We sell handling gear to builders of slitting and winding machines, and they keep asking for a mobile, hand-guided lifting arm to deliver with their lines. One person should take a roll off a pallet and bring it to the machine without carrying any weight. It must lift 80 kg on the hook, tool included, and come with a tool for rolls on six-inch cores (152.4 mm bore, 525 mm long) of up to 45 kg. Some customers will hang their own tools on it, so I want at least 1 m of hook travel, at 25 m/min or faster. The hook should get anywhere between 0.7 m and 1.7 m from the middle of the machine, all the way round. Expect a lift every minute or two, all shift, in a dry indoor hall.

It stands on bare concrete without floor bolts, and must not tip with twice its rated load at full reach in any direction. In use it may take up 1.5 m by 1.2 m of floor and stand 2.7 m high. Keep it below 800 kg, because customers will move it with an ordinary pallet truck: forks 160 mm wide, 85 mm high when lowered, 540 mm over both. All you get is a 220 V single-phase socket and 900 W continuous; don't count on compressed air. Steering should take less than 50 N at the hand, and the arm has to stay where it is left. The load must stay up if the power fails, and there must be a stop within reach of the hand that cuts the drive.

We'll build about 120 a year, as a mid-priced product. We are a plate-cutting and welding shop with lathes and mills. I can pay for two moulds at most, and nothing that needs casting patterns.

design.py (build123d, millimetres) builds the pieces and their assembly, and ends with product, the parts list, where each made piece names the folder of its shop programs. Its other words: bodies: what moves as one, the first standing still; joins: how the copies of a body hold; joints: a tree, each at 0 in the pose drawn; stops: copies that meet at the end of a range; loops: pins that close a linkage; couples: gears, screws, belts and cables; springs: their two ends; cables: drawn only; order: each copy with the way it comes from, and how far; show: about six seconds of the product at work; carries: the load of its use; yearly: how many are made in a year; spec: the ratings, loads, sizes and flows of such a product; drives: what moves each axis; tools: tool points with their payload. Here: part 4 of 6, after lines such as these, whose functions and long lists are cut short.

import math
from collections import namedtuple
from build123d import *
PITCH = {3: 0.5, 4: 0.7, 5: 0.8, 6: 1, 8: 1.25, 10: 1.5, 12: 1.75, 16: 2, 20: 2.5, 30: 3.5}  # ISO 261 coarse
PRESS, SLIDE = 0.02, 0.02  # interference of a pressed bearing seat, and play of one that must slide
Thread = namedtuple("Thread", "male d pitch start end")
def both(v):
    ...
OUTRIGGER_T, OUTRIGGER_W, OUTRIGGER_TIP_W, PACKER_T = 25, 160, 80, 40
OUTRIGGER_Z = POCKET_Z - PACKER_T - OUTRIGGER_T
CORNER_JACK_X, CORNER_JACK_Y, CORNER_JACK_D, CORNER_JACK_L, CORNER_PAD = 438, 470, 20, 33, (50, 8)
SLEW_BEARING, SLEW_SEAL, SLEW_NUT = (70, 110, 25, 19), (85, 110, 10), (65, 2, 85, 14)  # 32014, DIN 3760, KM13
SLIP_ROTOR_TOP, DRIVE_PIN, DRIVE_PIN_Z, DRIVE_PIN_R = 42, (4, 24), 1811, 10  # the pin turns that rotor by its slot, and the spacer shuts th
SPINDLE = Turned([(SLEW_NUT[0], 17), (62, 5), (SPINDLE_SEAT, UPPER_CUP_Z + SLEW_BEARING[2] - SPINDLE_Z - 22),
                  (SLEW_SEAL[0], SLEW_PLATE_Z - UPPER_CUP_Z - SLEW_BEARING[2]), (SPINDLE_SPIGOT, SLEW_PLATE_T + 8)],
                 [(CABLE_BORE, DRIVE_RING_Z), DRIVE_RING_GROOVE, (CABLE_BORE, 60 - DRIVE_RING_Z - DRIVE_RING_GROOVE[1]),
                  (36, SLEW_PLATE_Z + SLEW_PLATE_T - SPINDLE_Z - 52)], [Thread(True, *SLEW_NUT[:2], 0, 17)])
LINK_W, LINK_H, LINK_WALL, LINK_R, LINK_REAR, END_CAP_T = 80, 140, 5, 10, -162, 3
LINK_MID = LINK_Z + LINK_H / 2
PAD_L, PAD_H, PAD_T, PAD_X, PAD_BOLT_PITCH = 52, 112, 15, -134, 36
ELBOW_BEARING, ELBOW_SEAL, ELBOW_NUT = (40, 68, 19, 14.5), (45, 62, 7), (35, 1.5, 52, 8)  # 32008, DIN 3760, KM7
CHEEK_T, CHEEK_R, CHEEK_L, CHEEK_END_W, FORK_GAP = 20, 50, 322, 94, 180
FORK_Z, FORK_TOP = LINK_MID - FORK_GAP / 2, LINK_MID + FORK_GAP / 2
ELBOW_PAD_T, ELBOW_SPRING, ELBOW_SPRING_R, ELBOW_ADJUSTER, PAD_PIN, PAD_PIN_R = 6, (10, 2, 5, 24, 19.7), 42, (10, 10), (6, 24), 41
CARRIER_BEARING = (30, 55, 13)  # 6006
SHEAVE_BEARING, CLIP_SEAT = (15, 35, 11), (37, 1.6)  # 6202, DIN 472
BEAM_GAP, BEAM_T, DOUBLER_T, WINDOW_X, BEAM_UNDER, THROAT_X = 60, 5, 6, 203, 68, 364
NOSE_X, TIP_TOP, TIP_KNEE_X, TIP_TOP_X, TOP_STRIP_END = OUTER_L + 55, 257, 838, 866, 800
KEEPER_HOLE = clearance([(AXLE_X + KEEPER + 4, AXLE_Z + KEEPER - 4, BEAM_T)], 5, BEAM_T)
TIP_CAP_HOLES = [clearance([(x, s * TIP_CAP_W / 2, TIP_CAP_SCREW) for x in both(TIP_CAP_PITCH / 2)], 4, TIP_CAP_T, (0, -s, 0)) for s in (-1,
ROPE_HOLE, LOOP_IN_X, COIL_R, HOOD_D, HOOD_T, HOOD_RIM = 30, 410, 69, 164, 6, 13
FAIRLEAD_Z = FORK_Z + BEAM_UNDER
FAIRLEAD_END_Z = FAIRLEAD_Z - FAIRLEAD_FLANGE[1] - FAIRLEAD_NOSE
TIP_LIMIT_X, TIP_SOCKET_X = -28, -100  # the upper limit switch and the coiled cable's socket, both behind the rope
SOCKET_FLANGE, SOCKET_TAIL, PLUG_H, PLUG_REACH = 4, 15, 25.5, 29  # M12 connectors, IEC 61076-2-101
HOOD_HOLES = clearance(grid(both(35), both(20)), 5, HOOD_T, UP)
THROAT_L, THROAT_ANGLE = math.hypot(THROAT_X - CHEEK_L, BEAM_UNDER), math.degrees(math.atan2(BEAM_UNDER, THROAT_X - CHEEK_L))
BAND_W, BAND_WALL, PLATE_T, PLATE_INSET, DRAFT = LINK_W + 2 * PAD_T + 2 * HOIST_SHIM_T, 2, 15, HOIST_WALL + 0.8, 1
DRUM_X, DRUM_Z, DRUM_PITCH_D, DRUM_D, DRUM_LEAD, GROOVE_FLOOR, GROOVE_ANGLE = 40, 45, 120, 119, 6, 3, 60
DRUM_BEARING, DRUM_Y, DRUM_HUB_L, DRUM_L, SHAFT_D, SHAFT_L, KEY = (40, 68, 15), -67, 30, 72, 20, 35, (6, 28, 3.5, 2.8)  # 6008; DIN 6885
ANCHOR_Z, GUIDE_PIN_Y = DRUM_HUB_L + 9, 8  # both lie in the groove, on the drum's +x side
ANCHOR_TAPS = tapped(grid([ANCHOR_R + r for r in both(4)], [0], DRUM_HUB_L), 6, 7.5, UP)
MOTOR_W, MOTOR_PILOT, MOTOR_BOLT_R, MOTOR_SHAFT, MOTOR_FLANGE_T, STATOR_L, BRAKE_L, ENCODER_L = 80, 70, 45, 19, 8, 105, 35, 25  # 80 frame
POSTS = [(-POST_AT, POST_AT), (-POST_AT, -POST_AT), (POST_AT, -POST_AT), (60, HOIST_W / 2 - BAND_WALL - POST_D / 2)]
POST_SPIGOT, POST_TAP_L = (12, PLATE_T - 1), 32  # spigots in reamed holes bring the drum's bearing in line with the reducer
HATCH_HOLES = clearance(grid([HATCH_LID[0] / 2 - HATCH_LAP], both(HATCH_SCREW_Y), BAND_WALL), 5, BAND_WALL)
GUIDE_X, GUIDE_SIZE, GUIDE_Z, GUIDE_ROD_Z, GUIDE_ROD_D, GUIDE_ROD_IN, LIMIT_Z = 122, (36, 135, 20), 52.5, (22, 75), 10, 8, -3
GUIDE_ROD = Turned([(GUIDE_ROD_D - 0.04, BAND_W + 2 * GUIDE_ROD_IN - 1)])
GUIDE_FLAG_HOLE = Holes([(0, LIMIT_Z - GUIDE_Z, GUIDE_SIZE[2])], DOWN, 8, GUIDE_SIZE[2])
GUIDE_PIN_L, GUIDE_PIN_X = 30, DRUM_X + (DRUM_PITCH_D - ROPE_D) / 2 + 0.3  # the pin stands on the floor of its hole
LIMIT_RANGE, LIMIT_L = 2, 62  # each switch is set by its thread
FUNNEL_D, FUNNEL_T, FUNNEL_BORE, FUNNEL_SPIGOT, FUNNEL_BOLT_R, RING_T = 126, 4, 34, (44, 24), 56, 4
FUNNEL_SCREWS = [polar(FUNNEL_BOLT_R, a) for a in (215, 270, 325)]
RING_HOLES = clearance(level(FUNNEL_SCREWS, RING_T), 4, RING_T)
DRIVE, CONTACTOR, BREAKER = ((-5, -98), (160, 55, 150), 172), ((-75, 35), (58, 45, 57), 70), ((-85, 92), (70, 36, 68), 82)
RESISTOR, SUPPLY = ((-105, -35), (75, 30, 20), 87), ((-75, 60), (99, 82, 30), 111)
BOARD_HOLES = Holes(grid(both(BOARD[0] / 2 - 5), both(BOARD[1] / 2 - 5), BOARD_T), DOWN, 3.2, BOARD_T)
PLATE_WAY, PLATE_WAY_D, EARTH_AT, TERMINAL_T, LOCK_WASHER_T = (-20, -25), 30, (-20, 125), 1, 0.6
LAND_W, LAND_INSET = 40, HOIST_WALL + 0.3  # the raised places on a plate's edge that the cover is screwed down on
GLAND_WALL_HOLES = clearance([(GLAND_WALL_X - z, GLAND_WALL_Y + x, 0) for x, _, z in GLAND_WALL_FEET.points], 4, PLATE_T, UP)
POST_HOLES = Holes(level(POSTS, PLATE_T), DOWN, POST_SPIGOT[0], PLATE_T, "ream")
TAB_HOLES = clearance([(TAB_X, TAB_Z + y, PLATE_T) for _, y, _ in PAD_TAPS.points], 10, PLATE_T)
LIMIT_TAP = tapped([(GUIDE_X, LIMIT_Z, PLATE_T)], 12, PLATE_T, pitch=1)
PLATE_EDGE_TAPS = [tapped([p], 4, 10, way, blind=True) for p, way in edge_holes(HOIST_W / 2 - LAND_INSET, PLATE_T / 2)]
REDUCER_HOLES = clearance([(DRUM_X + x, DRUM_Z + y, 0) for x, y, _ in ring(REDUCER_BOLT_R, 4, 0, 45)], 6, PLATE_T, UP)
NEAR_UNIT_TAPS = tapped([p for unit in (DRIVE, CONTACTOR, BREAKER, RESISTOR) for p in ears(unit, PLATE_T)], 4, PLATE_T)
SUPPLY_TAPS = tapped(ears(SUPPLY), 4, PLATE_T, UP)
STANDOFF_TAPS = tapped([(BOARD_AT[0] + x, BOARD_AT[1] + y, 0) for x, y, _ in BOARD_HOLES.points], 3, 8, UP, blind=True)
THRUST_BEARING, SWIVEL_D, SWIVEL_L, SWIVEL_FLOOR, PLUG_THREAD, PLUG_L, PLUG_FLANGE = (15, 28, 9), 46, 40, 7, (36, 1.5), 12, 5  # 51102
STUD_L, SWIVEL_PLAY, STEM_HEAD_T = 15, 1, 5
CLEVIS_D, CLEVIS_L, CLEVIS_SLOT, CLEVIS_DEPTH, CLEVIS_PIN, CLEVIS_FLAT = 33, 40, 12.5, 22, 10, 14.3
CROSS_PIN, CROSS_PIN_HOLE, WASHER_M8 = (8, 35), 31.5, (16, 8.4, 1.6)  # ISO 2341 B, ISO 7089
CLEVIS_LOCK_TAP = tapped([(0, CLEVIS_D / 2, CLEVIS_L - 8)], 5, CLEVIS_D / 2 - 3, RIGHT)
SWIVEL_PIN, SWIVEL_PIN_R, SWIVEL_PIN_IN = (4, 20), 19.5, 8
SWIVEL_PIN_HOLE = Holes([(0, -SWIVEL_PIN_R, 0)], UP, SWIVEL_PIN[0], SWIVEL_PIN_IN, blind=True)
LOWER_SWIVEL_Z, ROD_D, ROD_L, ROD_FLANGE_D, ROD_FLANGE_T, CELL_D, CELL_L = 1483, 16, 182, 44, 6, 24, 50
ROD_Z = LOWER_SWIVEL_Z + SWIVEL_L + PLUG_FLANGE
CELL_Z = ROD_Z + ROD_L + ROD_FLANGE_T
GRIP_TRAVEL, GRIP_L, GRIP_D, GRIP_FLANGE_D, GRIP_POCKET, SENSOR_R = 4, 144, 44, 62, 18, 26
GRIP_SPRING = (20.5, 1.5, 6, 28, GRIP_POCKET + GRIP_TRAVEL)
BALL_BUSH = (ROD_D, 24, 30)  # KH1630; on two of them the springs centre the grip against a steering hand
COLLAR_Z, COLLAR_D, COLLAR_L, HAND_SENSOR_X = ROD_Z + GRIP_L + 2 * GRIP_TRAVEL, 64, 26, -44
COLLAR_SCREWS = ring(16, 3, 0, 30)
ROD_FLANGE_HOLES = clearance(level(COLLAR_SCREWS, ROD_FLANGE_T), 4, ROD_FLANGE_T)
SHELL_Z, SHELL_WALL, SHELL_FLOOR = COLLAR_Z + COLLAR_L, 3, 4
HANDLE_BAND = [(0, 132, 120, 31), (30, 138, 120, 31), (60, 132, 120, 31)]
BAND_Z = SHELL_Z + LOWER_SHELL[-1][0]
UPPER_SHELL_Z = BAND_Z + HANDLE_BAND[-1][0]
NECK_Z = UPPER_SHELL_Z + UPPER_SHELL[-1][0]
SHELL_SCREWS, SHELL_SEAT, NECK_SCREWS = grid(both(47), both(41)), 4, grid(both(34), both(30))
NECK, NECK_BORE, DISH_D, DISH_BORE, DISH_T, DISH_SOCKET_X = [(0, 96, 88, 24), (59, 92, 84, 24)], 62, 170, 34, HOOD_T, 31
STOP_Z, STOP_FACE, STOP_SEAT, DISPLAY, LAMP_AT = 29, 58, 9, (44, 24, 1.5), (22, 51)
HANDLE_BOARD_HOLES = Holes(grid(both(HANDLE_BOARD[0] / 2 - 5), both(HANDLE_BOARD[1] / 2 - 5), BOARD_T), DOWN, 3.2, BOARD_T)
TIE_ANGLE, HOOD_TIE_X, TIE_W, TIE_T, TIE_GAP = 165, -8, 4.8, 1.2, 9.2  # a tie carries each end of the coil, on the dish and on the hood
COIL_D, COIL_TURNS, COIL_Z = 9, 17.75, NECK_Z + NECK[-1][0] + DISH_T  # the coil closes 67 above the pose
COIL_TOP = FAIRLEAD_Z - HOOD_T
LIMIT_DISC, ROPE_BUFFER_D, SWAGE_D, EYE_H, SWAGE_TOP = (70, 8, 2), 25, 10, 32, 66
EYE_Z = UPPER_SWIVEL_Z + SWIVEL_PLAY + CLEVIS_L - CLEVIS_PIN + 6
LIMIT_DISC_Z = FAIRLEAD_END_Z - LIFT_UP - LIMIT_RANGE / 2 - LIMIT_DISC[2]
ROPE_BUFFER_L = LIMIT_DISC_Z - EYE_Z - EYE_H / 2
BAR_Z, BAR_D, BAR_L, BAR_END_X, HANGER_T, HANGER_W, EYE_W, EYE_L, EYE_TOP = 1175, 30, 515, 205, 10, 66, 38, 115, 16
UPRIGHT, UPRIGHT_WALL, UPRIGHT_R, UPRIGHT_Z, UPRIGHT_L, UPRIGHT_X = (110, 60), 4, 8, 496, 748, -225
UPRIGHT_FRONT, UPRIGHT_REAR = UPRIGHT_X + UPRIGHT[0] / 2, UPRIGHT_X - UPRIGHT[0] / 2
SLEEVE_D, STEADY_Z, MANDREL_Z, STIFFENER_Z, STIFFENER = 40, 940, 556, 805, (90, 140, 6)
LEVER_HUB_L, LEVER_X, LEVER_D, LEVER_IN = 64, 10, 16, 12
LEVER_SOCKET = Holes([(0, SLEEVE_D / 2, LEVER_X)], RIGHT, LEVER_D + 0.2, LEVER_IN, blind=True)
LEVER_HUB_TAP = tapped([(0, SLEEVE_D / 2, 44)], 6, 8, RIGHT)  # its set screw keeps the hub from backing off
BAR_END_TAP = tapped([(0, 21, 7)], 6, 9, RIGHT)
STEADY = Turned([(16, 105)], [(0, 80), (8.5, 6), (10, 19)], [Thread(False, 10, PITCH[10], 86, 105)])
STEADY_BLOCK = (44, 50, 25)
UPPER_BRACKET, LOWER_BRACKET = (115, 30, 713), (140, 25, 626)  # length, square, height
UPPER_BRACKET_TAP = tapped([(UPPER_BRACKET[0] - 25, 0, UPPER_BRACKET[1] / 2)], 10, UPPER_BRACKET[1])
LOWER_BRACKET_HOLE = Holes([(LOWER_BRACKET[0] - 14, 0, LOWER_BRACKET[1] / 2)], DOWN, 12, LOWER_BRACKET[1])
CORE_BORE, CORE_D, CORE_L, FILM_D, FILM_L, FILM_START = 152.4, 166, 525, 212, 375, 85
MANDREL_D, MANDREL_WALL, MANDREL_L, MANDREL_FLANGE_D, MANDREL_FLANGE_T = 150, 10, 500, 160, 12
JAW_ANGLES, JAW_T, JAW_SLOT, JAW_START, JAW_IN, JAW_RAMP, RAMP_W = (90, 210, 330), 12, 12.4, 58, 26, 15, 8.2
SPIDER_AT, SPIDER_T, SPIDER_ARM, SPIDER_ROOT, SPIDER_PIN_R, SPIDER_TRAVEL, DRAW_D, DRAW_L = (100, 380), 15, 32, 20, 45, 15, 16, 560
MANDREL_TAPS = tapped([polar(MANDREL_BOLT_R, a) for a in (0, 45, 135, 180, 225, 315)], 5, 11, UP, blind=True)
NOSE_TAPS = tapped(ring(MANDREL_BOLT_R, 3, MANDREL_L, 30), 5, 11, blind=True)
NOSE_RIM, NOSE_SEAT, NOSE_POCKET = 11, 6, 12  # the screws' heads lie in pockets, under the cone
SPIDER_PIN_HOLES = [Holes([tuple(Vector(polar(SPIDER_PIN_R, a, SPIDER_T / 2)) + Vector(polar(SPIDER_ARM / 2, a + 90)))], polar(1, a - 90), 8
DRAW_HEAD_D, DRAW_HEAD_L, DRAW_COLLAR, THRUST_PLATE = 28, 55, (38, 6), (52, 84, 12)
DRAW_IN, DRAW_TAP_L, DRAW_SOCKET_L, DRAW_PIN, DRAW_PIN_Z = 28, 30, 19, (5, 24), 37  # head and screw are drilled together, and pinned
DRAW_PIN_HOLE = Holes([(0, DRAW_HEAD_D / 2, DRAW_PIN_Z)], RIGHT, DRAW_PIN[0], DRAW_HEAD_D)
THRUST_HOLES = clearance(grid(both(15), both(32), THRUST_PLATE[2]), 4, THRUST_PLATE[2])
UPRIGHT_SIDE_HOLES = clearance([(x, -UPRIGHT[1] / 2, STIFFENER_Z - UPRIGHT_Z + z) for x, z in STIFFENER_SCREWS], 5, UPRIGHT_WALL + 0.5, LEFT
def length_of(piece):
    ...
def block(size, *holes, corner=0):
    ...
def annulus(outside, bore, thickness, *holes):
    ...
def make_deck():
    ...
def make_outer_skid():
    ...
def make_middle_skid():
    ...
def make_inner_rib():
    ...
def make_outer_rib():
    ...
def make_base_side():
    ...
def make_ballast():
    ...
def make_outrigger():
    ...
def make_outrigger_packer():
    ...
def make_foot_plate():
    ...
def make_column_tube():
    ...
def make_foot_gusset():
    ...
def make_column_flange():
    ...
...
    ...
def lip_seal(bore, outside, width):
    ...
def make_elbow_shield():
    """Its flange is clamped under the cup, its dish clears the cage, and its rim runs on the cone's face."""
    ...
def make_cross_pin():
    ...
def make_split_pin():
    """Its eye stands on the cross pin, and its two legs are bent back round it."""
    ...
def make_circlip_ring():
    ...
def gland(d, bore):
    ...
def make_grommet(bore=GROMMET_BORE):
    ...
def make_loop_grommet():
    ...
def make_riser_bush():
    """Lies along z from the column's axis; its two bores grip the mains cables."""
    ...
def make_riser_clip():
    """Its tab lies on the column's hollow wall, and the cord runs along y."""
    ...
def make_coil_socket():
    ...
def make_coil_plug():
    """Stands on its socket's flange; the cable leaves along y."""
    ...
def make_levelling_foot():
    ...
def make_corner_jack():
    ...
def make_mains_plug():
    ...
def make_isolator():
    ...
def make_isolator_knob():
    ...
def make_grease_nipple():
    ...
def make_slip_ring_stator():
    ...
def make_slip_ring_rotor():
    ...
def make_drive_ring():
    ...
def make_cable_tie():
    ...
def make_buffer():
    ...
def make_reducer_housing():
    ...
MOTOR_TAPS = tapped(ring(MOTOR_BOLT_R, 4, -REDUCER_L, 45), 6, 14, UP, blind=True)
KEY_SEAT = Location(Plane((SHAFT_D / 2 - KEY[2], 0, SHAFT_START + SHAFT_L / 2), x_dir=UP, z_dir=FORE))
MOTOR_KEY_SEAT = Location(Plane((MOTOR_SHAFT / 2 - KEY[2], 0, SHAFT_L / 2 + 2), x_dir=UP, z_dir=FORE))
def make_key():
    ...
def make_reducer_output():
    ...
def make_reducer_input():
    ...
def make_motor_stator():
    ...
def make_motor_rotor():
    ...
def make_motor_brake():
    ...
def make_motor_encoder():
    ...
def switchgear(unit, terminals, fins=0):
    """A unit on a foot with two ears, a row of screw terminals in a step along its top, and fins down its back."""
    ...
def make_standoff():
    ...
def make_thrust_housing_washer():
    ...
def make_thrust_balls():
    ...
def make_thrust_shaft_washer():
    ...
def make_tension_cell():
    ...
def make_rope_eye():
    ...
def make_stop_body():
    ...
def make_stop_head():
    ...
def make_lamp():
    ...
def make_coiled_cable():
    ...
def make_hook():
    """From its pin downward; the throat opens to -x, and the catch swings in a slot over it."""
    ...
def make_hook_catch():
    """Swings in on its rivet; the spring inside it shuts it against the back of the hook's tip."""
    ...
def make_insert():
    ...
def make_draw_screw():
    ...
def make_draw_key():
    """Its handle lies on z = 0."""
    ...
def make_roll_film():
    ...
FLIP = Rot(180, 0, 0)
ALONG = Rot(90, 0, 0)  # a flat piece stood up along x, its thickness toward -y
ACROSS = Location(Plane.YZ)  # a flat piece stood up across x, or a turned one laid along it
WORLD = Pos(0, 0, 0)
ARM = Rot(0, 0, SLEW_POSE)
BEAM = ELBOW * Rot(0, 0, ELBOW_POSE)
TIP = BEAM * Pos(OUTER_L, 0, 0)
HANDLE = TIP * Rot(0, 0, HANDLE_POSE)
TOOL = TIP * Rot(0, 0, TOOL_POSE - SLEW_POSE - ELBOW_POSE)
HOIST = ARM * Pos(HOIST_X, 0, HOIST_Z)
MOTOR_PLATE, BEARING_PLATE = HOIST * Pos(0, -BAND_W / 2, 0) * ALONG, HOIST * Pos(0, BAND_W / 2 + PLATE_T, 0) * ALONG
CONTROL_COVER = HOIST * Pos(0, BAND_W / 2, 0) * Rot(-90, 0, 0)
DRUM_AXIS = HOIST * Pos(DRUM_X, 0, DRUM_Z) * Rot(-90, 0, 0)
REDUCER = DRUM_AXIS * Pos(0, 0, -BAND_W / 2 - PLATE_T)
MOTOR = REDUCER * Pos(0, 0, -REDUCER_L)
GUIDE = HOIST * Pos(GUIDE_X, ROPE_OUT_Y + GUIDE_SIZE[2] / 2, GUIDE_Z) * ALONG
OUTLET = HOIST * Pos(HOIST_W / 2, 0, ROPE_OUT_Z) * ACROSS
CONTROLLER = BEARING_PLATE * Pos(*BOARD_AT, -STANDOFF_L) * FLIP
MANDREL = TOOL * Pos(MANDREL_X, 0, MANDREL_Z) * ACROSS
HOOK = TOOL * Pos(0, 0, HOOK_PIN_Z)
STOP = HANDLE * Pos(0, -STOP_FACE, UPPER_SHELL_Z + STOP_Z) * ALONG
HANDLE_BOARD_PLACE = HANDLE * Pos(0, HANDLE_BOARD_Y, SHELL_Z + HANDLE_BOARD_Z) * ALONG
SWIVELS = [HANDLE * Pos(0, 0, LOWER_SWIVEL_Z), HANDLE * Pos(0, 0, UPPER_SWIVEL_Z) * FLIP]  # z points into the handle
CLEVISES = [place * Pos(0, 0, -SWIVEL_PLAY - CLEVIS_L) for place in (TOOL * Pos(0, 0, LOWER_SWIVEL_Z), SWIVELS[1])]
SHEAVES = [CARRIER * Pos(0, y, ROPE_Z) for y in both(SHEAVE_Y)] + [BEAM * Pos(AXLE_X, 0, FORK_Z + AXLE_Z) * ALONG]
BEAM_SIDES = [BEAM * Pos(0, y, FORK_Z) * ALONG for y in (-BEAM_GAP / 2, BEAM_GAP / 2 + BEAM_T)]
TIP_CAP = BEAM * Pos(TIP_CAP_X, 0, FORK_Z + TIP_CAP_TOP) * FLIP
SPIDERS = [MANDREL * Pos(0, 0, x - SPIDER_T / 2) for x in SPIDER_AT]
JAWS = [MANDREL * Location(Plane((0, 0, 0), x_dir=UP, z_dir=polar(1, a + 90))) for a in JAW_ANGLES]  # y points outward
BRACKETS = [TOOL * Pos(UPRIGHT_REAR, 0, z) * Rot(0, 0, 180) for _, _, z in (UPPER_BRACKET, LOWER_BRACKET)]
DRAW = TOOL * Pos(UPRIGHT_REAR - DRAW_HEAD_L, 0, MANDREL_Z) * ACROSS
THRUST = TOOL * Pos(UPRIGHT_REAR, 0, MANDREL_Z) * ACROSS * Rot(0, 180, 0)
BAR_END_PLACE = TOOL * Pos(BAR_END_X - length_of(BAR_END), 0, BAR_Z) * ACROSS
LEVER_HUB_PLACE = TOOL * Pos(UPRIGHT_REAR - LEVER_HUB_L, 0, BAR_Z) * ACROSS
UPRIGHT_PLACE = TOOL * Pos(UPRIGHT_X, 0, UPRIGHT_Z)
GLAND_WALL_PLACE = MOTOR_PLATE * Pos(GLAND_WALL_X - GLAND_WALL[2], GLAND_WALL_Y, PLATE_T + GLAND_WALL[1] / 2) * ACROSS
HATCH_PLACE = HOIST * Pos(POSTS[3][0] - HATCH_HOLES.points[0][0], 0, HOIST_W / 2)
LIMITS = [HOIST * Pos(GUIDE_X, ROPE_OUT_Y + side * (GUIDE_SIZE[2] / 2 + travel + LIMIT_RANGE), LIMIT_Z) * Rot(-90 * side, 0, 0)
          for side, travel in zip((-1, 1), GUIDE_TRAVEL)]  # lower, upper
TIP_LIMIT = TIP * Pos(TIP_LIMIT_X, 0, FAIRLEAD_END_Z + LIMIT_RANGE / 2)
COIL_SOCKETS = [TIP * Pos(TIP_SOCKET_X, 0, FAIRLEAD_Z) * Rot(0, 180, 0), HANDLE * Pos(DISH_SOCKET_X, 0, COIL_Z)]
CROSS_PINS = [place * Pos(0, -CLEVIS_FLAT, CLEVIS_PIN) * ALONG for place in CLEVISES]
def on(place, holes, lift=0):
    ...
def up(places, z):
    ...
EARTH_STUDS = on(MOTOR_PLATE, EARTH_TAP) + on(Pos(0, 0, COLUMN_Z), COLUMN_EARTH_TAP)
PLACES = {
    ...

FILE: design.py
    "Doubler": [BEAM_SIDES[0] * Pos(0, 0, BEAM_T), BEAM_SIDES[1] * Pos(0, 0, -DOUBLER_T)],
    "Top strip": [BEAM * Pos(0, 0, FORK_TOP - BEAM_T)],
    "Bottom strip": [BEAM * Pos(0, 0, FORK_Z + BEAM_UNDER)],
    "Root web": [BEAM * Pos(WINDOW_X + BEAM_T, 0, FORK_Z) * Rot(0, -90, 0)],
    "Throat strip": [BEAM * Pos(CHEEK_L, 0, FORK_Z) * Rot(0, -THROAT_ANGLE, 0)],
    "Nose strip": [BEAM * Pos(NOSE_X, 0, FORK_Z + BEAM_UNDER + BEAM_T) * Rot(0, -90, 0)],
    "Loop grommet": [BEAM * Pos(LOOP_IN_X, 0, FORK_Z + BEAM_UNDER)],
    "Tip bush": up(SHEAVES[2:], -BEAM_GAP / 2),
    "Tip spacer": up(SHEAVES[2:], SHEAVE_BEARING[2] / 2),
    "Axle washer": [SHEAVES[2] * side * Pos(0, 0, BEAM_GAP / 2 + BEAM_T) for side in (WORLD, FLIP)],
    "Axle screw": up(SHEAVES[2:], BEAM_GAP / 2 + BEAM_T + 2.5),
    "Axle nut": [SHEAVES[2] * FLIP * Pos(0, 0, BEAM_GAP / 2 + BEAM_T + 2.5)],
    "Rope keeper": on(BEAM_SIDES[0], KEEPER_HOLE),
    "Keeper nut": [place * FLIP for place in on(BEAM_SIDES[1], KEEPER_HOLE, -BEAM_T)],
    "Tip cap": [TIP_CAP],
    "Tip cap screw": [seat for holes in TIP_CAP_HOLES for seat in on(TIP_CAP, holes)],
    "Coil hood": [TIP * Pos(0, 0, COIL_TOP)],
    "Hood screw": on(TIP * Pos(0, 0, COIL_TOP), HOOD_HOLES),
    "Fairlead": up([TIP], FAIRLEAD_END_Z),
    "Coiled cable": [TIP * Pos(0, 0, COIL_Z) * Rot(0, 0, 180)],
    "Coil socket": COIL_SOCKETS,
    "Socket nut": [COIL_SOCKETS[1] * Pos(0, 0, -DISH_T) * FLIP],
    "Coil plug": up(COIL_SOCKETS, SOCKET_FLANGE),
    # hoist
    "Motor plate": [MOTOR_PLATE],
    "Bearing plate": [BEARING_PLATE],
    "Hoist post": [BEARING_PLATE * Pos(x, y, PLATE_T - POST_SPIGOT[1]) for x, y in POSTS],
    "Hoist shim": [ARM * Pos(PAD_X, y, LINK_MID) * Rot(a, 0, 0) for y, a in zip(both(LINK_W / 2 + PAD_T), (90, -90))],
    "Gland wall": [GLAND_WALL_PLACE],
    "Gland wall screw": on(MOTOR_PLATE, GLAND_WALL_HOLES),
    "Hatch lid": [HATCH_PLACE],
    "Hatch screw": on(HATCH_PLACE, HATCH_HOLES),
    "Post screw": on(MOTOR_PLATE, POST_HOLES) + [place * FLIP for place in on(BEARING_PLATE, POST_HOLES, -PLATE_T)],
    "Hoist bolt": on(MOTOR_PLATE, TAB_HOLES) + [place * FLIP for place in on(BEARING_PLATE, TAB_HOLES, -PLATE_T)],
    "Hoist band": [BEARING_PLATE * Pos(0, 0, PLATE_T)],
    "Rope funnel": up([OUTLET], -FUNNEL_SPIGOT[1]),
    "Funnel ring": [OUTLET * Pos(0, 0, FUNNEL_T)],
    "Funnel screw": on(OUTLET, RING_HOLES, FUNNEL_T),
    "Funnel nut": [OUTLET * Pos(x, y, -BAND_WALL) * FLIP for x, y, _ in FUNNEL_SCREWS],
    "Motor cover": [MOTOR_PLATE],
    "Control cover": [CONTROL_COVER],
    "Cover screw": [seat for place in (MOTOR_PLATE, BEARING_PLATE) for holes in PLATE_EDGE_TAPS for seat in on(place, holes, LAND_INSET - 0.06)],
    "Reducer housing": [REDUCER],
    "Reducer output": [REDUCER],
    "Reducer input": [REDUCER],
    "Reducer screw": on(MOTOR_PLATE, REDUCER_HOLES),
    "Shaft key": [REDUCER * KEY_SEAT, MOTOR * MOTOR_KEY_SEAT],
    "Motor stator": [MOTOR],
    "Motor rotor": [MOTOR],
    "Motor brake": up([MOTOR], -STATOR_L),
    "Motor encoder": up([MOTOR], -STATOR_L - BRAKE_L),
    "Motor screw": on(REDUCER, MOTOR_TAPS, MOTOR_FLANGE_T),
    "Drum": up([DRUM_AXIS], DRUM_Y),
    "Drum washer": up([DRUM_AXIS], DRUM_Y + SHAFT_L + 1),
    "Drum screw": up([DRUM_AXIS], DRUM_Y + SHAFT_L + 5),
    "Rope clamp screw": on(DRUM_AXIS * Pos(0, 0, DRUM_Y), ANCHOR_TAPS, 1.5),
    "Drum inner ring": up([DRUM_AXIS], BAND_W / 2),
    "Drum outer ring": up([DRUM_AXIS], BAND_W / 2),
    "Guide rod": [HOIST * Pos(GUIDE_X, length_of(GUIDE_ROD) / 2, z) * ALONG for z in GUIDE_ROD_Z],
    "Rope guide": [GUIDE],
    "Guide pin": [HOIST * Pos(GUIDE_PIN_X, GUIDE_PIN_Y, DRUM_Z) * ACROSS],
    "Guide flag": on(GUIDE, GUIDE_FLAG_HOLE, -GUIDE_SIZE[2]),
    "Limit switch": LIMITS + [TIP_LIMIT],
    "Limit nut": on(MOTOR_PLATE, LIMIT_TAP) + [place * FLIP for place in on(BEARING_PLATE, LIMIT_TAP, -PLATE_T)] + [TIP * Pos(TIP_LIMIT_X, 0, COIL_TOP) * FLIP],
    "Servo drive": [MOTOR_PLATE * Pos(*DRIVE[0], PLATE_T)],
    "Contactor": [MOTOR_PLATE * Pos(*CONTACTOR[0], PLATE_T)],
    "Breaker": [MOTOR_PLATE * Pos(*BREAKER[0], PLATE_T)],
    "Braking resistor": [MOTOR_PLATE * Pos(*RESISTOR[0], PLATE_T)],
    "Power supply": [BEARING_PLATE * Pos(*SUPPLY[0], 0) * FLIP],
    "Unit screw": on(MOTOR_PLATE, NEAR_UNIT_TAPS, 3) + on(BEARING_PLATE, SUPPLY_TAPS, 3),
    "Earth terminal": EARTH_STUDS,
    "Earth washer": up(EARTH_STUDS, TERMINAL_T),
    "Earth screw": up(EARTH_STUDS, TERMINAL_T + LOCK_WASHER_T),
    "Standoff": on(BEARING_PLATE, STANDOFF_TAPS),
    "Controller board": [CONTROLLER],
    "Board screw": on(CONTROLLER, BOARD_HOLES),
    # handle
    "Swivel sleeve": SWIVELS,
    "Thrust housing washer": up(SWIVELS, SWIVEL_FLOOR),
    "Thrust balls": up(SWIVELS, SWIVEL_FLOOR),
    "Thrust shaft washer": up(SWIVELS, SWIVEL_FLOOR),
    "Swivel stem": up(SWIVELS, -SWIVEL_PLAY - STUD_L),
    "Swivel plug": up(SWIVELS, SWIVEL_L - PLUG_L),
    "Clevis": CLEVISES,
    "Clevis lock screw": on(CLEVISES[0], CLEVIS_LOCK_TAP, -0.5),
    "Swivel stop screw": on(CLEVISES[1], CLEVIS_LOCK_TAP, 5.5),
    "Swivel stop pin": on(SWIVELS[1], SWIVEL_PIN_HOLE, -SWIVEL_PIN_IN),
    "Cross pin": CROSS_PINS,
    "Cross pin washer": [place * Pos(0, 0, -2 * CLEVIS_FLAT) * FLIP for place in CROSS_PINS],
    "Split pin": [place * Pos(CROSS_PIN[0] / 2, 0, -CROSS_PIN_HOLE) * ACROSS for place in CROSS_PINS],
    "Rope eye": up([HANDLE], EYE_Z),
    "Rope buffer": up([HANDLE], EYE_Z + EYE_H / 2),
    "Limit disc": up([HANDLE], LIMIT_DISC_Z),
    "Handle rod": up([HANDLE], ROD_Z - STUD_L),
    "Rod flange": up([HANDLE], ROD_Z + ROD_L),
    "Tension cell": up([HANDLE], CELL_Z),
    "Grip": up([HANDLE], ROD_Z + GRIP_TRAVEL),
    "Ball bush": [HANDLE * Pos(0, 0, ROD_Z + GRIP_TRAVEL + GRIP_L / 2) * side * Pos(0, 0, GRIP_L / 2 - GRIP_POCKET - BALL_BUSH[2]) for side in (FLIP, WORLD)],
    "Grip spring": [HANDLE * Pos(0, 0, z) for z in (ROD_Z, COLLAR_Z - GRIP_SPRING[4])],
    "Grip magnet": [HANDLE * Pos(0, SENSOR_R, COLLAR_Z - GRIP_TRAVEL - 3)],
    "Collar": up([HANDLE], COLLAR_Z),
    "Grip pin": [HANDLE * Pos(0, -16, COLLAR_Z - 14)],
    "Hall sensor": [HANDLE * Pos(0, SENSOR_R, COLLAR_Z + 0.5)],
    "Hand sensor": [HANDLE * Pos(HAND_SENSOR_X, 0, COLLAR_Z - 25)],
    "Collar insert": [HANDLE * Pos(x, y, SHELL_Z) for x, y, _ in COLLAR_SCREWS],
    "Collar screw": on(HANDLE * Pos(0, 0, ROD_Z + ROD_L), ROD_FLANGE_HOLES),
    "Lower shell": up([HANDLE], SHELL_Z),
    "Handle board": [HANDLE_BOARD_PLACE],
    "Handle board screw": on(HANDLE_BOARD_PLACE, HANDLE_BOARD_HOLES),
    "Handle band": up([HANDLE], BAND_Z),
    "Display": [HANDLE * Pos(0, 1 - HANDLE_BAND[0][2] / 2, BAND_Z + HANDLE_BAND[1][0]) * ALONG],
    "Lamp": [HANDLE * Pos(LAMP_AT[0], SHELL_WALL + 1 - HANDLE_BAND[0][2] / 2, BAND_Z + LAMP_AT[1]) * ALONG],
    "Upper shell": up([HANDLE], UPPER_SHELL_Z),
    "Shell insert": [HANDLE * Pos(x, y, UPPER_SHELL_Z) * FLIP for x, y, _ in SHELL_SCREWS] + [HANDLE * Pos(x, y, NECK_Z) for x, y, _ in NECK_SCREWS],
    "Shell screw": [HANDLE * Pos(x, y, BAND_Z - SHELL_SEAT) * FLIP for x, y, _ in SHELL_SCREWS],
    "Stop button": [STOP],
    "Stop button head": [STOP],
    "Stop button nut": [STOP * Pos(0, 0, -STOP_SEAT) * FLIP],
    "Handle neck": up([HANDLE], NECK_Z),
    "Coil dish": up([HANDLE], COIL_Z - DISH_T),
    "Cable tie": [HANDLE * Pos(0, 0, COIL_Z - DISH_T) * DISH_TIE, TIP * Pos(HOOD_TIE_X, COIL_R, FAIRLEAD_Z) * FLIP],
    "Neck screw": [HANDLE * Pos(x, y, COIL_Z) for x, y, _ in NECK_SCREWS],
    "Hook": [HOOK],
    "Hook catch": [HOOK],
    # roll tool
    "Hanger": [TOOL * Pos(-HANGER_T / 2, 0, BAR_Z) * ACROSS],
    "Hanger nut": [TOOL * Pos(0, 0, BAR_Z) * turn * Pos(HANGER_T / 2, 0, 0) * ACROSS for turn in (Rot(0, 0, 180), WORLD)],
    "Top bar": [TOOL * Pos(BAR_END_X - BAR_L, 0, BAR_Z) * ACROSS],
    "Bar end": [BAR_END_PLACE],
    "Bar end screw": on(BAR_END_PLACE, BAR_END_TAP),
    "Bar sleeve": [TOOL * Pos(UPRIGHT_REAR + 1, 0, BAR_Z) * ACROSS],
    "Lever hub": [LEVER_HUB_PLACE],
    "Lever hub screw": on(LEVER_HUB_PLACE, LEVER_HUB_TAP, 1),
    "Steering lever": on(LEVER_HUB_PLACE, LEVER_SOCKET, -LEVER_IN),
    "Upright": [UPRIGHT_PLACE],
    "Upright cap": up([UPRIGHT_PLACE], UPRIGHT_L),
    "Stiffener": [TOOL * Pos(UPRIGHT_X, UPRIGHT_WALL + STIFFENER[2] - UPRIGHT[1] / 2, STIFFENER_Z) * ALONG],
    "Stiffener screw": on(UPRIGHT_PLACE, UPRIGHT_SIDE_HOLES),
    "Steady handle": [TOOL * Pos(UPRIGHT_REAR - length_of(STEADY), 0, STEADY_Z) * ACROSS],
    "Steady sleeve": [TOOL * Pos(UPRIGHT_REAR, 0, STEADY_Z) * ACROSS],
    "Steady block": [TOOL * Pos(UPRIGHT_FRONT, 0, STEADY_Z) * ACROSS],
    "Steady screw": [TOOL * Pos(UPRIGHT_FRONT + STEADY_BLOCK[2], 0, STEADY_Z) * ACROSS],
    "Upper bracket": BRACKETS[:1],
    "Lower bracket": BRACKETS[1:],
    "Bracket screw": on(BRACKETS[0], UPPER_BRACKET_TAP),
    "Bracket nut": [place * FLIP for place in on(BRACKETS[0], UPPER_BRACKET_TAP, -UPPER_BRACKET[1])],
    "Draw key": [BRACKETS[1] * Pos(*LOWER_BRACKET_HOLE.points[0])],
    "Mandrel flange": up([MANDREL], -MANDREL_FLANGE_T),
    "Mandrel tube": [MANDREL],
    "Mandrel screw": on(MANDREL, MANDREL_TAPS, MANDREL_FLANGE_T),
    "Mandrel nose": up([MANDREL], MANDREL_L),
    "Nose screw": on(MANDREL, NOSE_TAPS, NOSE_SEAT),
    "Spider": SPIDERS,
    "Spider pin": [on(place, holes, -SPIDER_ARM)[0] for place in SPIDERS for holes in SPIDER_PIN_HOLES],
    "Jaw": up(JAWS, -JAW_T / 2),
    "Draw screw": up([DRAW], DRAW_HEAD_L - DRAW_IN + DRAW_L),
    "Draw head": [DRAW],
    "Draw pin": on(DRAW, DRAW_PIN_HOLE, -(DRAW_HEAD_D + DRAW_PIN[1]) / 2),
    "Thrust plate": [THRUST],
    "Thrust plate screw": on(THRUST, THRUST_HOLES),
    "Roll core": [MANDREL],
    "Roll film": up([MANDREL], FILM_START),
}


def placed(name, piece):
    return [place * piece for place in PLACES[name]]


if __name__ == "__main__":
    assembly = Compound(children=[
        *placed("Deck", make_deck()),  # Deck
        *placed("Outer skid", make_outer_skid()),  # Outer skid
        *placed("Corner jack", make_corner_jack()),  # Corner jack
        *placed("Middle skid", make_middle_skid()),  # Middle skid
        *placed("Inner rib", make_inner_rib()),  # Inner rib
        *placed("Outer rib", make_outer_rib()),  # Outer rib
        *placed("Base side", make_base_side()),  # Base side
        *placed("Ballast", make_ballast()),  # Ballast
        *placed("Ballast screw", sunk_screw(12, 45)),  # Ballast screw
        *placed("Outrigger", make_outrigger()),  # Outrigger
        *placed("Outrigger packer", make_outrigger_packer()),  # Outrigger packer
        *placed("Outrigger screw", sunk_screw(12, 100)),  # Outrigger screw
        *placed("Levelling foot", make_levelling_foot()),  # Levelling foot
        *placed("Foot nut", nut(16, 24, 8)),  # Foot nut
        *placed("Foot plate", make_foot_plate()),  # Foot plate
        *placed("Column tube", make_column_tube()),  # Column tube
        *placed("Foot gusset", make_foot_gusset()),  # Foot gusset

        *placed("Column flange", make_column_flange()),  # Column flange
        *placed("Flange gusset", make_flange_gusset()),  # Flange gusset
        *placed("Foot bolt", cap_screw(16, 40)),  # Foot bolt
        *placed("Riser bush", make_riser_bush()),  # Riser bush
        *placed("Riser clip", make_riser_clip()),  # Riser clip
        *placed("Clip bolt", hex_bolt(6, 20, 10, 4)),  # Clip bolt
        *placed("Clip nut", lock_nut(6, 10, 5.2, 1.8)),  # Clip nut
        *placed("Switch box", make_switch_box()),  # Switch box
        *placed("Switch box screw", cap_screw(4, 40)),  # Switch box screw
        *placed("Isolator", make_isolator()),  # Isolator
        *placed("Isolator knob", make_isolator_knob()),  # Isolator knob
        *placed("Isolator screw", tapping_screw(9.5)),  # Isolator screw
        *placed("Mains plug", make_mains_plug()),  # Mains plug
        *placed("Mains gland", gland(16, 10)),  # Mains gland
        *placed("Signal gland", gland(12, 7)),  # Signal gland
        *placed("Head housing", make_head_housing()),  # Head housing
        *placed("Head flange", make_head_flange()),  # Head flange
        *placed("Head gusset", make_head_gusset()),  # Head gusset
        *placed("Head bolt", cap_screw(10, 30)),  # Head bolt
        *placed("Slew cup", taper_cup(*SLEW_BEARING)),  # Slew cup
        *placed("Slew cone", taper_cone(*SLEW_BEARING)),  # Slew cone
        *placed("Slew seal", lip_seal(*SLEW_SEAL)),  # Slew seal
        *placed("Slew spacer", make_slew_spacer()),  # Slew spacer
        *placed("Slew nut", shaft_nut(*SLEW_NUT)),  # Slew nut
        *placed("Grease nipple", make_grease_nipple()),  # Grease nipple
        *placed("Brake disc", make_brake_disc()),  # Brake disc
        *placed("Disc screw", cap_screw(6, 18)),  # Disc screw
        *placed("Head cover", make_head_cover()),  # Head cover
        *placed("Head cover screw", cap_screw(6, 16)),  # Head cover screw
        *placed("Slip ring stator", make_slip_ring_stator()),  # Slip ring stator
        *placed("Slip ring rotor", make_slip_ring_rotor()),  # Slip ring rotor
        *placed("Slip ring screw", cap_screw(4, 10)),  # Slip ring screw
        *placed("Drive ring", make_drive_ring()),  # Drive ring
        *placed("Drive pin", pin(*DRIVE_PIN)),  # Drive pin
        *placed("Spindle", make_spindle()),  # Spindle
        *placed("Slew plate", make_slew_plate()),  # Slew plate
        *placed("Hub flange", make_hub_flange()),  # Hub flange
        *placed("Hub bolt", cap_screw(12, 40)),  # Hub bolt
        *placed("Inner tube", make_inner_tube()),  # Inner tube
        *placed("Link lid", make_link_lid()),  # Link lid
        *placed("Link lid screw", button_screw(4, 8)),  # Link lid screw
        *placed("Strike block", make_strike_block()),  # Strike block
        *placed("End cap", make_end_cap()),  # End cap
        *placed("Grommet", make_grommet()),  # Grommet
        *placed("Root gusset", make_root_gusset()),  # Root gusset
        *placed("Hoist pad", make_hoist_pad()),  # Hoist pad
        *placed("Friction block", make_friction_block()),  # Friction block
        *placed("Friction block screw", cap_screw(5, 30)),  # Friction block screw
        *placed("Slew pad", make_slew_pad()),  # Slew pad
        *placed("Slew spring", make_slew_spring()),  # Slew spring
        *placed("Friction adjuster", set_screw(16, 25)),  # Friction adjuster
        *placed("Elbow hub", make_elbow_hub()),  # Elbow hub
        *placed("Lock block", make_lock_block()),  # Lock block
        *placed("Lock block screw", sunk_screw(5, 20)),  # Lock block screw
        *placed("Pin lock screw", cap_screw(8, 45)),  # Pin lock screw
        *placed("Elbow pin", make_elbow_pin()),  # Elbow pin
        *placed("Elbow cup", taper_cup(*ELBOW_BEARING)),  # Elbow cup
        *placed("Elbow cone", taper_cone(*ELBOW_BEARING)),  # Elbow cone
        *placed("Elbow cap", make_elbow_cap()),  # Elbow cap
        *placed("Elbow shim", make_elbow_shim()),  # Elbow shim
        *placed("Elbow seal", lip_seal(*ELBOW_SEAL)),  # Elbow seal
        *placed("Elbow cap screw", sunk_screw(5, 20)),  # Elbow cap screw
        *placed("Elbow shield", make_elbow_shield()),  # Elbow shield
        *placed("Elbow pad", make_elbow_pad()),  # Elbow pad
        *placed("Pad pin", pin(*PAD_PIN)),  # Pad pin
        *placed("Elbow spring", make_elbow_spring()),  # Elbow spring
        *placed("Elbow adjuster", set_screw(*ELBOW_ADJUSTER)),  # Elbow adjuster
        *placed("Elbow sleeve", make_elbow_sleeve()),  # Elbow sleeve
        *placed("Elbow nut", shaft_nut(*ELBOW_NUT)),  # Elbow nut
        *placed("Sheave plate", make_sheave_plate()),  # Sheave plate
        *placed("Carrier ring", make_carrier_ring()),  # Carrier ring
        *placed("Carrier ring screw", sunk_screw(4, 12)),  # Carrier ring screw
        *placed("Carrier outer ring", outer_ring(*CARRIER_BEARING)),  # Carrier outer ring
        *placed("Carrier inner ring", inner_ring(*CARRIER_BEARING)),  # Carrier inner ring
        *placed("Carrier washer", make_carrier_washer()),  # Carrier washer
        *placed("Carrier screw", sunk_screw(8, 20)),  # Carrier screw
        *placed("Sheave", make_sheave()),  # Sheave
        *placed("Sheave outer ring", outer_ring(*SHEAVE_BEARING)),  # Sheave outer ring
        *placed("Sheave inner ring", inner_ring(*SHEAVE_BEARING)),  # Sheave inner ring
        *placed("Sheave circlip", make_circlip_ring()),  # Sheave circlip
        *placed("Sheave bush", make_sheave_bush()),  # Sheave bush
        *placed("Sheave washer", make_sheave_washer()),  # Sheave washer
        *placed("Sheave screw", cap_screw(10, 40)),  # Sheave screw
        *placed("Cheek", make_cheek()),  # Cheek
        *placed("Buffer", make_buffer()),  # Buffer
        *placed("Beam side", make_beam_side()),  # Beam side
        *placed("Doubler", make_doubler()),  # Doubler
        *placed("Top strip", make_top_strip()),  # Top strip
        *placed("Bottom strip", make_bottom_strip()),  # Bottom strip
        *placed("Root web", make_root_web()),  # Root web
        *placed("Throat strip", make_throat_strip()),  # Throat strip
        *placed("Nose strip", make_nose_strip()),  # Nose strip
        *placed("Loop grommet", make_loop_grommet()),  # Loop grommet
        *placed("Tip bush", make_tip_bush()),  # Tip bush
        *placed("Tip spacer", make_tip_spacer()),  # Tip spacer
        *placed("Axle washer", annulus(30, 10.5, 2.5)),  # Axle washer
        *placed("Axle screw", cap_screw(10, 90)),  # Axle screw
        *placed("Axle nut", lock_nut(10, 16, 8.4, 3)),  # Axle nut
        *placed("Rope keeper", cap_screw(5, 80)),  # Rope keeper
        *placed("Keeper nut", lock_nut(5, 8, 4.7, 1.5)),  # Keeper nut
        *placed("Tip cap", make_tip_cap()),  # Tip cap
        *placed("Tip cap screw", button_screw(4, 8)),  # Tip cap screw
        *placed("Coil hood", make_coil_hood()),  # Coil hood
        *placed("Hood screw", button_screw(5, 12)),  # Hood screw
        *placed("Fairlead", make_fairlead()),  # Fairlead
        *placed("Coiled cable", make_coiled_cable()),  # Coiled cable
        *placed("Coil socket", make_coil_socket()),  # Coil socket
        *placed("Socket nut", nut(16, 19, 3)),  # Socket nut
        *placed("Coil plug", make_coil_plug()),  # Coil plug
        *placed("Motor plate", make_motor_plate()),  # Motor plate
        *placed("Bearing plate", make_bearing_plate()),  # Bearing plate
        *placed("Hoist post", make_hoist_post()),  # Hoist post
        *placed("Post screw", make_flange_bolt()),  # Post screw
        *placed("Hoist bolt", cap_screw(10, 30)),  # Hoist bolt
        *placed("Hoist shim", make_hoist_shim()),  # Hoist shim
        *placed("Gland wall", make_gland_wall()),  # Gland wall
        *placed("Gland wall screw", cap_screw(4, 25)),  # Gland wall screw
        *placed("Hatch lid", make_hatch_lid()),  # Hatch lid
        *placed("Hatch screw", button_screw(5, 16)),  # Hatch screw
        *placed("Hoist band", make_hoist_band()),  # Hoist band
        *placed("Rope funnel", make_rope_funnel()),  # Rope funnel
        *placed("Funnel ring", make_funnel_ring()),  # Funnel ring
        *placed("Funnel screw", button_screw(4, 16)),  # Funnel screw
        *placed("Funnel nut", nut(4, 7, 3.2)),  # Funnel nut
        *placed("Motor cover", make_motor_cover()),  # Motor cover
        *placed("Control cover", make_control_cover()),  # Control cover
        *placed("Cover screw", button_screw(4, 12)),  # Cover screw
        *placed("Reducer housing", make_reducer_housing()),  # Reducer housing
        *placed("Reducer output", make_reducer_output()),  # Reducer output
        *placed("Reducer input", make_reducer_input()),  # Reducer input
        *placed("Reducer screw", cap_screw(6, 25)),  # Reducer screw
        *placed("Shaft key", make_key()),  # Shaft key
        *placed("Motor stator", make_motor_stator()),  # Motor stator
        *placed("Motor rotor", make_motor_rotor()),  # Motor rotor
        *placed("Motor brake", make_motor_brake()),  # Motor brake
        *placed("Motor encoder", make_motor_encoder()),  # Motor encoder
        *placed("Motor screw", cap_screw(6, 20)),  # Motor screw
        *placed("Drum", make_drum()),  # Drum
        *placed("Drum washer", annulus(25, 6.4, 4)),  # Drum washer
        *placed("Drum screw", cap_screw(6, 20)),  # Drum screw
        *placed("Rope clamp screw", set_screw(6, 8)),  # Rope clamp screw
        *placed("Drum inner ring", make_drum_inner_ring()),  # Drum inner ring
        *placed("Drum outer ring", make_drum_outer_ring()),  # Drum outer ring
        *placed("Guide rod", make_guide_rod()),  # Guide rod
        *placed("Rope guide", make_rope_guide()),  # Rope guide
        *placed("Guide pin", pin(3, GUIDE_PIN_L)),  # Guide pin
        *placed("Guide flag", pin(8, 20)),  # Guide flag
        *placed("Limit switch", pin(12, LIMIT_L)),  # Limit switch
        *placed("Limit nut", nut(12, 18, 6)),  # Limit nut
        *placed("Servo drive", switchgear(DRIVE, 12, fins=14)),  # Servo drive
        *placed("Contactor", switchgear(CONTACTOR, 4)),  # Contactor
        *placed("Breaker", switchgear(BREAKER, 4)),  # Breaker
        *placed("Braking resistor", switchgear(RESISTOR, 2, fins=8)),  # Braking resistor
        *placed("Power supply", switchgear(SUPPLY, 5)),  # Power supply
        *placed("Unit screw", cap_screw(4, 10)),  # Unit screw
        *placed("Earth terminal", annulus(10, 5.3, TERMINAL_T)),  # Earth terminal
        *placed("Earth washer", annulus(10, 5.3, LOCK_WASHER_T)),  # Earth washer
        *placed("Earth screw", cap_screw(5, 10)),  # Earth screw
        *placed("Standoff", make_standoff()),  # Standoff
        *placed("Controller board", make_controller_board()),  # Controller board
        *placed("Board screw", button_screw(3, 6)),  # Board screw
        *placed("Swivel sleeve", make_swivel_sleeve()),  # Swivel sleeve
        *placed("Thrust housing washer", make_thrust_housing_washer()),  # Thrust housing washer
        *placed("Thrust balls", make_thrust_balls()),  # Thrust balls
        *placed("Thrust shaft washer", make_thrust_shaft_washer()),  # Thrust shaft washer
        *placed("Swivel stem", make_swivel_stem()),  # Swivel stem
        *placed("Swivel plug", make_swivel_plug()),  # Swivel plug
        *placed("Clevis", make_clevis()),  # Clevis
        *placed("Clevis lock screw", set_screw(5, 10)),  # Clevis lock screw
        *placed("Swivel stop screw", set_screw(5, 16)),  # Swivel stop screw
        *placed("Swivel stop pin", pin(*SWIVEL_PIN)),  # Swivel stop pin
        *placed("Cross pin", make_cross_pin()),  # Cross pin
        *placed("Cross pin washer", annulus(*WASHER_M8)),  # Cross pin washer
        *placed("Split pin", make_split_pin()),  # Split pin
        *placed("Rope eye", make_rope_eye()),  # Rope eye
        *placed("Rope buffer", annulus(ROPE_BUFFER_D, SWAGE_D - 0.4, ROPE_BUFFER_L)),  # Rope buffer
        *placed("Limit disc", make_limit_disc()),  # Limit disc
        *placed("Handle rod", make_handle_rod()),  # Handle rod
        *placed("Rod flange", make_rod_flange()),  # Rod flange
        *placed("Tension cell", make_tension_cell()),  # Tension cell
        *placed("Grip", make_grip()),  # Grip
        *placed("Ball bush", annulus(BALL_BUSH[1], BALL_BUSH[0] + 2 * SLIDE, BALL_BUSH[2])),  # Ball bush
        *placed("Grip spring", make_grip_spring()),  # Grip spring
        *placed("Grip magnet", pin(6, 3)),  # Grip magnet
        *placed("Collar", make_collar()),  # Collar
        *placed("Grip pin", pin(4, 24)),  # Grip pin
        *placed("Hall sensor", pin(6, 20)),  # Hall sensor
        *placed("Hand sensor", pin(8, 30)),  # Hand sensor
        *placed("Collar insert", make_insert()),  # Collar insert
        *placed("Collar screw", cap_screw(4, 18)),  # Collar screw
        *placed("Lower shell", make_lower_shell()),  # Lower shell
        *placed("Handle board", make_handle_board()),  # Handle board
        *placed("Handle board screw", tapping_screw(9.5)),  # Handle board screw
        *placed("Handle band", make_handle_band()),  # Handle band
        *placed("Display", block(DISPLAY, corner=2.7)),  # Display
        *placed("Lamp", make_lamp()),  # Lamp
        *placed("Upper shell", make_upper_shell()),  # Upper shell
        *placed("Shell insert", make_insert()),  # Shell insert
        *placed("Shell screw", cap_screw(4, 70)),  # Shell screw
        *placed("Stop button", make_stop_body()),  # Stop button
        *placed("Stop button head", make_stop_head()),  # Stop button head
        *placed("Stop button nut", nut(16, 19, 2.5)),  # Stop button nut
        *placed("Handle neck", make_handle_neck()),  # Handle neck
        *placed("Coil dish", make_coil_dish()),  # Coil dish
        *placed("Neck screw", cap_screw(4, 70)),  # Neck screw
        *placed("Cable tie", make_cable_tie()),  # Cable tie
        *placed("Hook", make_hook()),  # Hook
        *placed("Hook catch", make_hook_catch()),  # Hook catch
        *placed("Hanger", make_hanger()),  # Hanger
        *placed("Hanger nut", nut(BAR_D, 46, 15)),  # Hanger nut
        *placed("Top bar", pin(BAR_D, BAR_L)),  # Top bar
        *placed("Bar end", make_bar_end()),  # Bar end
        *placed("Bar end screw", set_screw(6, 6)),  # Bar end screw
        *placed("Bar sleeve", make_bar_sleeve()),  # Bar sleeve
        *placed("Lever hub", make_lever_hub()),  # Lever hub
        *placed("Lever hub screw", set_screw(6, 6)),  # Lever hub screw
        *placed("Steering lever", make_steering_lever()),  # Steering lever
        *placed("Upright", make_upright()),  # Upright
        *placed("Upright cap", make_upright_cap()),  # Upright cap
        *placed("Stiffener", make_stiffener()),  # Stiffener
        *placed("Stiffener screw", button_screw(5, 10)),  # Stiffener screw
        *placed("Steady handle", make_steady_handle()),  # Steady handle
        *placed("Steady sleeve", make_steady_sleeve()),  # Steady sleeve
        *placed("Steady block", make_steady_block()),  # Steady block
        *placed("Steady screw", cap_screw(10, 150)),  # Steady screw
        *placed("Upper bracket", make_upper_bracket()),  # Upper bracket
        *placed("Lower bracket", make_lower_bracket()),  # Lower bracket
        *placed("Bracket screw", hex_bolt(10, 70, 16, 6.4)),  # Bracket screw
        *placed("Bracket nut", nut(10, 16, 8.4)),  # Bracket nut
        *placed("Draw key", make_draw_key()),  # Draw key
        *placed("Mandrel flange", make_mandrel_flange()),  # Mandrel flange
        *placed("Mandrel tube", make_mandrel_tube()),  # Mandrel tube
        *placed("Mandrel screw", cap_screw(5, 20)),  # Mandrel screw
        *placed("Mandrel nose", make_mandrel_nose()),  # Mandrel nose
        *placed("Nose screw", cap_screw(5, 16)),  # Nose screw
        *placed("Spider", make_spider()),  # Spider
        *placed("Spider pin", pin(8, 32)),  # Spider pin
        *placed("Jaw", make_jaw()),  # Jaw
        *placed("Draw screw", make_draw_screw()),  # Draw screw
        *placed("Draw head", make_draw_head()),  # Draw head
        *placed("Draw pin", pin(*DRAW_PIN)),  # Draw pin
        *placed("Thrust plate", make_thrust_plate()),  # Thrust plate
        *placed("Thrust plate screw", cap_screw(4, 16)),  # Thrust plate screw
        *placed("Roll core", annulus(CORE_D, CORE_BORE, CORE_L)),  # Roll core
        *placed("Roll film", make_roll_film()),  # Roll film
    ])

# ================================================================ pieces
S235, S355, C45, CRMO, STAINLESS = "mild steel S235", "structural steel S355", "steel C45", "alloy steel 42CrMo4", "stainless steel 304"
ALU, POM, NYLON, LINING, SPRING, SHAFT_STEEL = "aluminium 6061-T6", "acetal (POM)", "PA12", "phenolic laminate", "spring steel", "hardened shaft steel"
YELLOW, OCHRE, BLUE, TOOL_BLUE = "#f5a81c paint", "#d2a02c paint", "#27549f paint", "#0a48b0 paint"
ORANGE, RED, GREY, BLACK = "#f0552d paint", "#dc1e3c paint", "#50535a plastic", "#18191c paint"
ZINC, BLACKENED, GROUND, RUBBER, BLACK_PLASTIC, RED_PLASTIC = "zinc steel", "blackened steel", "ground steel", "black rubber", "black plastic", "#c81e32 plastic"


def threads(items):
    """Thread entries from threads about a piece's z axis and from tapped holes."""
    listed = []
    for t in items:
        if isinstance(t, Thread):
            listed.append({"male": t.male, "d": t.d, "pitch": t.pitch, "from": [0, 0, t.start], "to": [0, 0, t.end]})
        else:
            listed += [{"male": False, "d": t.d, "pitch": t.pitch, "from": list(p), "to": list(Vector(p) + Vector(t.along) * t.depth)} for p in t.points]
    return {"threads": listed} if listed else {}


def made(folder, material, finish, *threaded):
    return {"folder": folder, "material": material, "finish": finish} | threads(threaded)


def bought(name, finish=None, grams=None, *threaded):
    return {"bought": name} | ({"finish": finish} if finish else {}) | ({"grams": grams} if grams else {}) | threads(threaded)


PIECES = {
    "Deck": made("deck", S235, BLUE),
    "Outer skid": made("outer_skid", S235, BLUE),
    "Corner jack": bought("steel levelling screw M20 x 25 with hexagon socket and locking patch, pad 50, 2000 kg", ZINC, 175,
                          Thread(True, CORNER_JACK_D, PITCH[CORNER_JACK_D], CORNER_PAD[1], CORNER_JACK_L)),
    "Middle skid": made("middle_skid", S235, BLUE),
    "Inner rib": made("inner_rib", S235, BLUE),
    "Outer rib": made("outer_rib", S235, BLUE),
    "Base side": made("base_side", S235, BLUE),
    "Ballast": made("ballast", S235, BLUE),
    "Ballast screw": bought("ISO10642 M12x45", ZINC),
    "Outrigger": made("outrigger", S235, OCHRE),
    "Outrigger packer": made("outrigger_packer", S235, OCHRE),
    "Outrigger screw": bought("ISO10642 M12x100", BLUE),
    "Levelling foot": bought("steel levelling foot M16 x 45, base 80, 1500 kg", ZINC, 480, Thread(True, 16, 2, OUTRIGGER_Z - 8, OUTRIGGER_Z + OUTRIGGER_T - 1)),
    "Foot nut": bought("ISO4035 M16", ZINC),
    "Foot plate": made("foot_plate", S235, YELLOW),
    "Column tube": made("column_tube", S235, YELLOW),
    "Foot gusset": made("foot_gusset", S235, YELLOW),
    "Column flange": made("column_flange", S235, YELLOW),
    "Flange gusset": made("flange_gusset", S235, YELLOW),
    "Foot bolt": bought("ISO4762 M16x40", BLACKENED),
    "Riser bush": bought("rubber strain-relief grommet for a 25 mm hole, two 8 mm cables", RUBBER, 7) | {"material": "rubber"},
    "Riser clip": bought("rubber-lined P-clip DIN 3016 for an 8 mm cable, M6", ZINC, 6),
    "Clip bolt": bought("ISO4017 M6x20", ZINC),
    "Clip nut": bought("ISO7040 M6", ZINC),
    "Switch box": made("switch_box", NYLON, "#8d877e paint"),
    "Switch box screw": bought("ISO4762 M4x40", ZINC),
    "Isolator": bought("mains isolator switch, 2-pole, 16 A 250 V, lockable", "#a39d92 plastic", 70),
    "Isolator knob": bought("mains isolator switch, 2-pole, 16 A 250 V, lockable", RED_PLASTIC, 12),
    "Isolator screw": bought("TAPPING 2.9x9.5", ZINC),
    "Mains plug": bought("mains plug GB 2099, 10 A 250 V, earthed", BLACK_PLASTIC, 45),
    "Mains gland": bought("GLAND M16", BLACK_PLASTIC),
    "Signal gland": bought("GLAND M12", BLACK_PLASTIC),
    "Head housing": made("head_housing", S355, YELLOW),
    "Head flange": made("head_flange", S235, YELLOW),
    "Head gusset": made("head_gusset", S235, YELLOW),
    "Head bolt": bought("ISO4762 M10x30", BLACKENED),
    "Slew cup": bought("taper roller bearing 32014, 70 x 110 x 25", GROUND, 270),
    "Slew cone": bought("taper roller bearing 32014, 70 x 110 x 25", GROUND, 570),
    "Slew seal": bought("rotary shaft seal 85 x 110 x 10, NBR", RUBBER, 60),
    "Slew spacer": made("slew_spacer", C45, BLACKENED),
    "Slew nut": bought("self-locking shaft nut KM13, M65x2", BLACKENED, 240, Thread(False, *SLEW_NUT[:2], 0, SLEW_NUT[3])),
    "Grease nipple": bought("grease nipple M6, DIN 71412 A", ZINC, 3, Thread(True, 6, 1, -5, 0)),
    "Brake disc": made("brake_disc", STAINLESS, "stainless steel"),
    "Disc screw": bought("ISO4762 M6x18", BLACKENED),
    "Head cover": made("head_cover", S235, ZINC),
    "Head cover screw": bought("ISO4762 M6x16", BLACKENED),
    "Slip ring stator": bought("capsule slip ring, 3 x 10 A 250 V, with 2 m of sheathed lead on each side", BLACK_PLASTIC, 60),
    "Slip ring rotor": bought("capsule slip ring, 3 x 10 A 250 V, with 2 m of sheathed lead on each side", BLACK_PLASTIC, 45),
    "Slip ring screw": bought("ISO4762 M4x10", BLACKENED),
    "Drive ring": bought("ORING 24x2.5"),
    "Drive pin": bought("grooved pin ISO 8740 4 x 24", GROUND, 2.3),
    "Spindle": made("spindle", CRMO, BLACKENED, *SPINDLE.threads),
    "Slew plate": made("slew_plate", S355, BLACKENED),
    "Hub flange": made("hub_flange", S235, YELLOW),
    "Hub bolt": bought("ISO4762 M12x40", BLACKENED),
    "Inner tube": made("inner_tube", S355, YELLOW),
    "Link lid": made("link_lid", S235, YELLOW),
    "Link lid screw": bought("ISO7380 M4x8", ZINC),
    "Strike block": made("strike_block", S235, YELLOW),
    "End cap": made("end_cap", S235, YELLOW),
    "Grommet": bought("rubber grommet for a 20 mm hole in a 5 mm wall, bore 12", RUBBER, 2.5) | {"material": "rubber"},
    "Root gusset": made("root_gusset", S235, YELLOW),
    "Hoist pad": made("hoist_pad", S235, YELLOW),
    "Friction block": made("friction_block", ALU, "aluminium"),
    "Friction block screw": bought("ISO4762 M5x30", ZINC),
    "Slew pad": made("slew_pad", LINING, "#5a3a22 plastic"),
    "Slew spring": made("slew_spring", SPRING, "spring steel"),
    "Friction adjuster": bought("ISO4026 M16x25", ZINC),
    "Elbow hub": made("elbow_hub", S355, YELLOW),
    "Lock block": made("lock_block", C45, ZINC),
    "Lock block screw": bought("ISO10642 M5x20", ZINC),
    "Pin lock screw": bought("ISO4762 M8x45", ZINC),
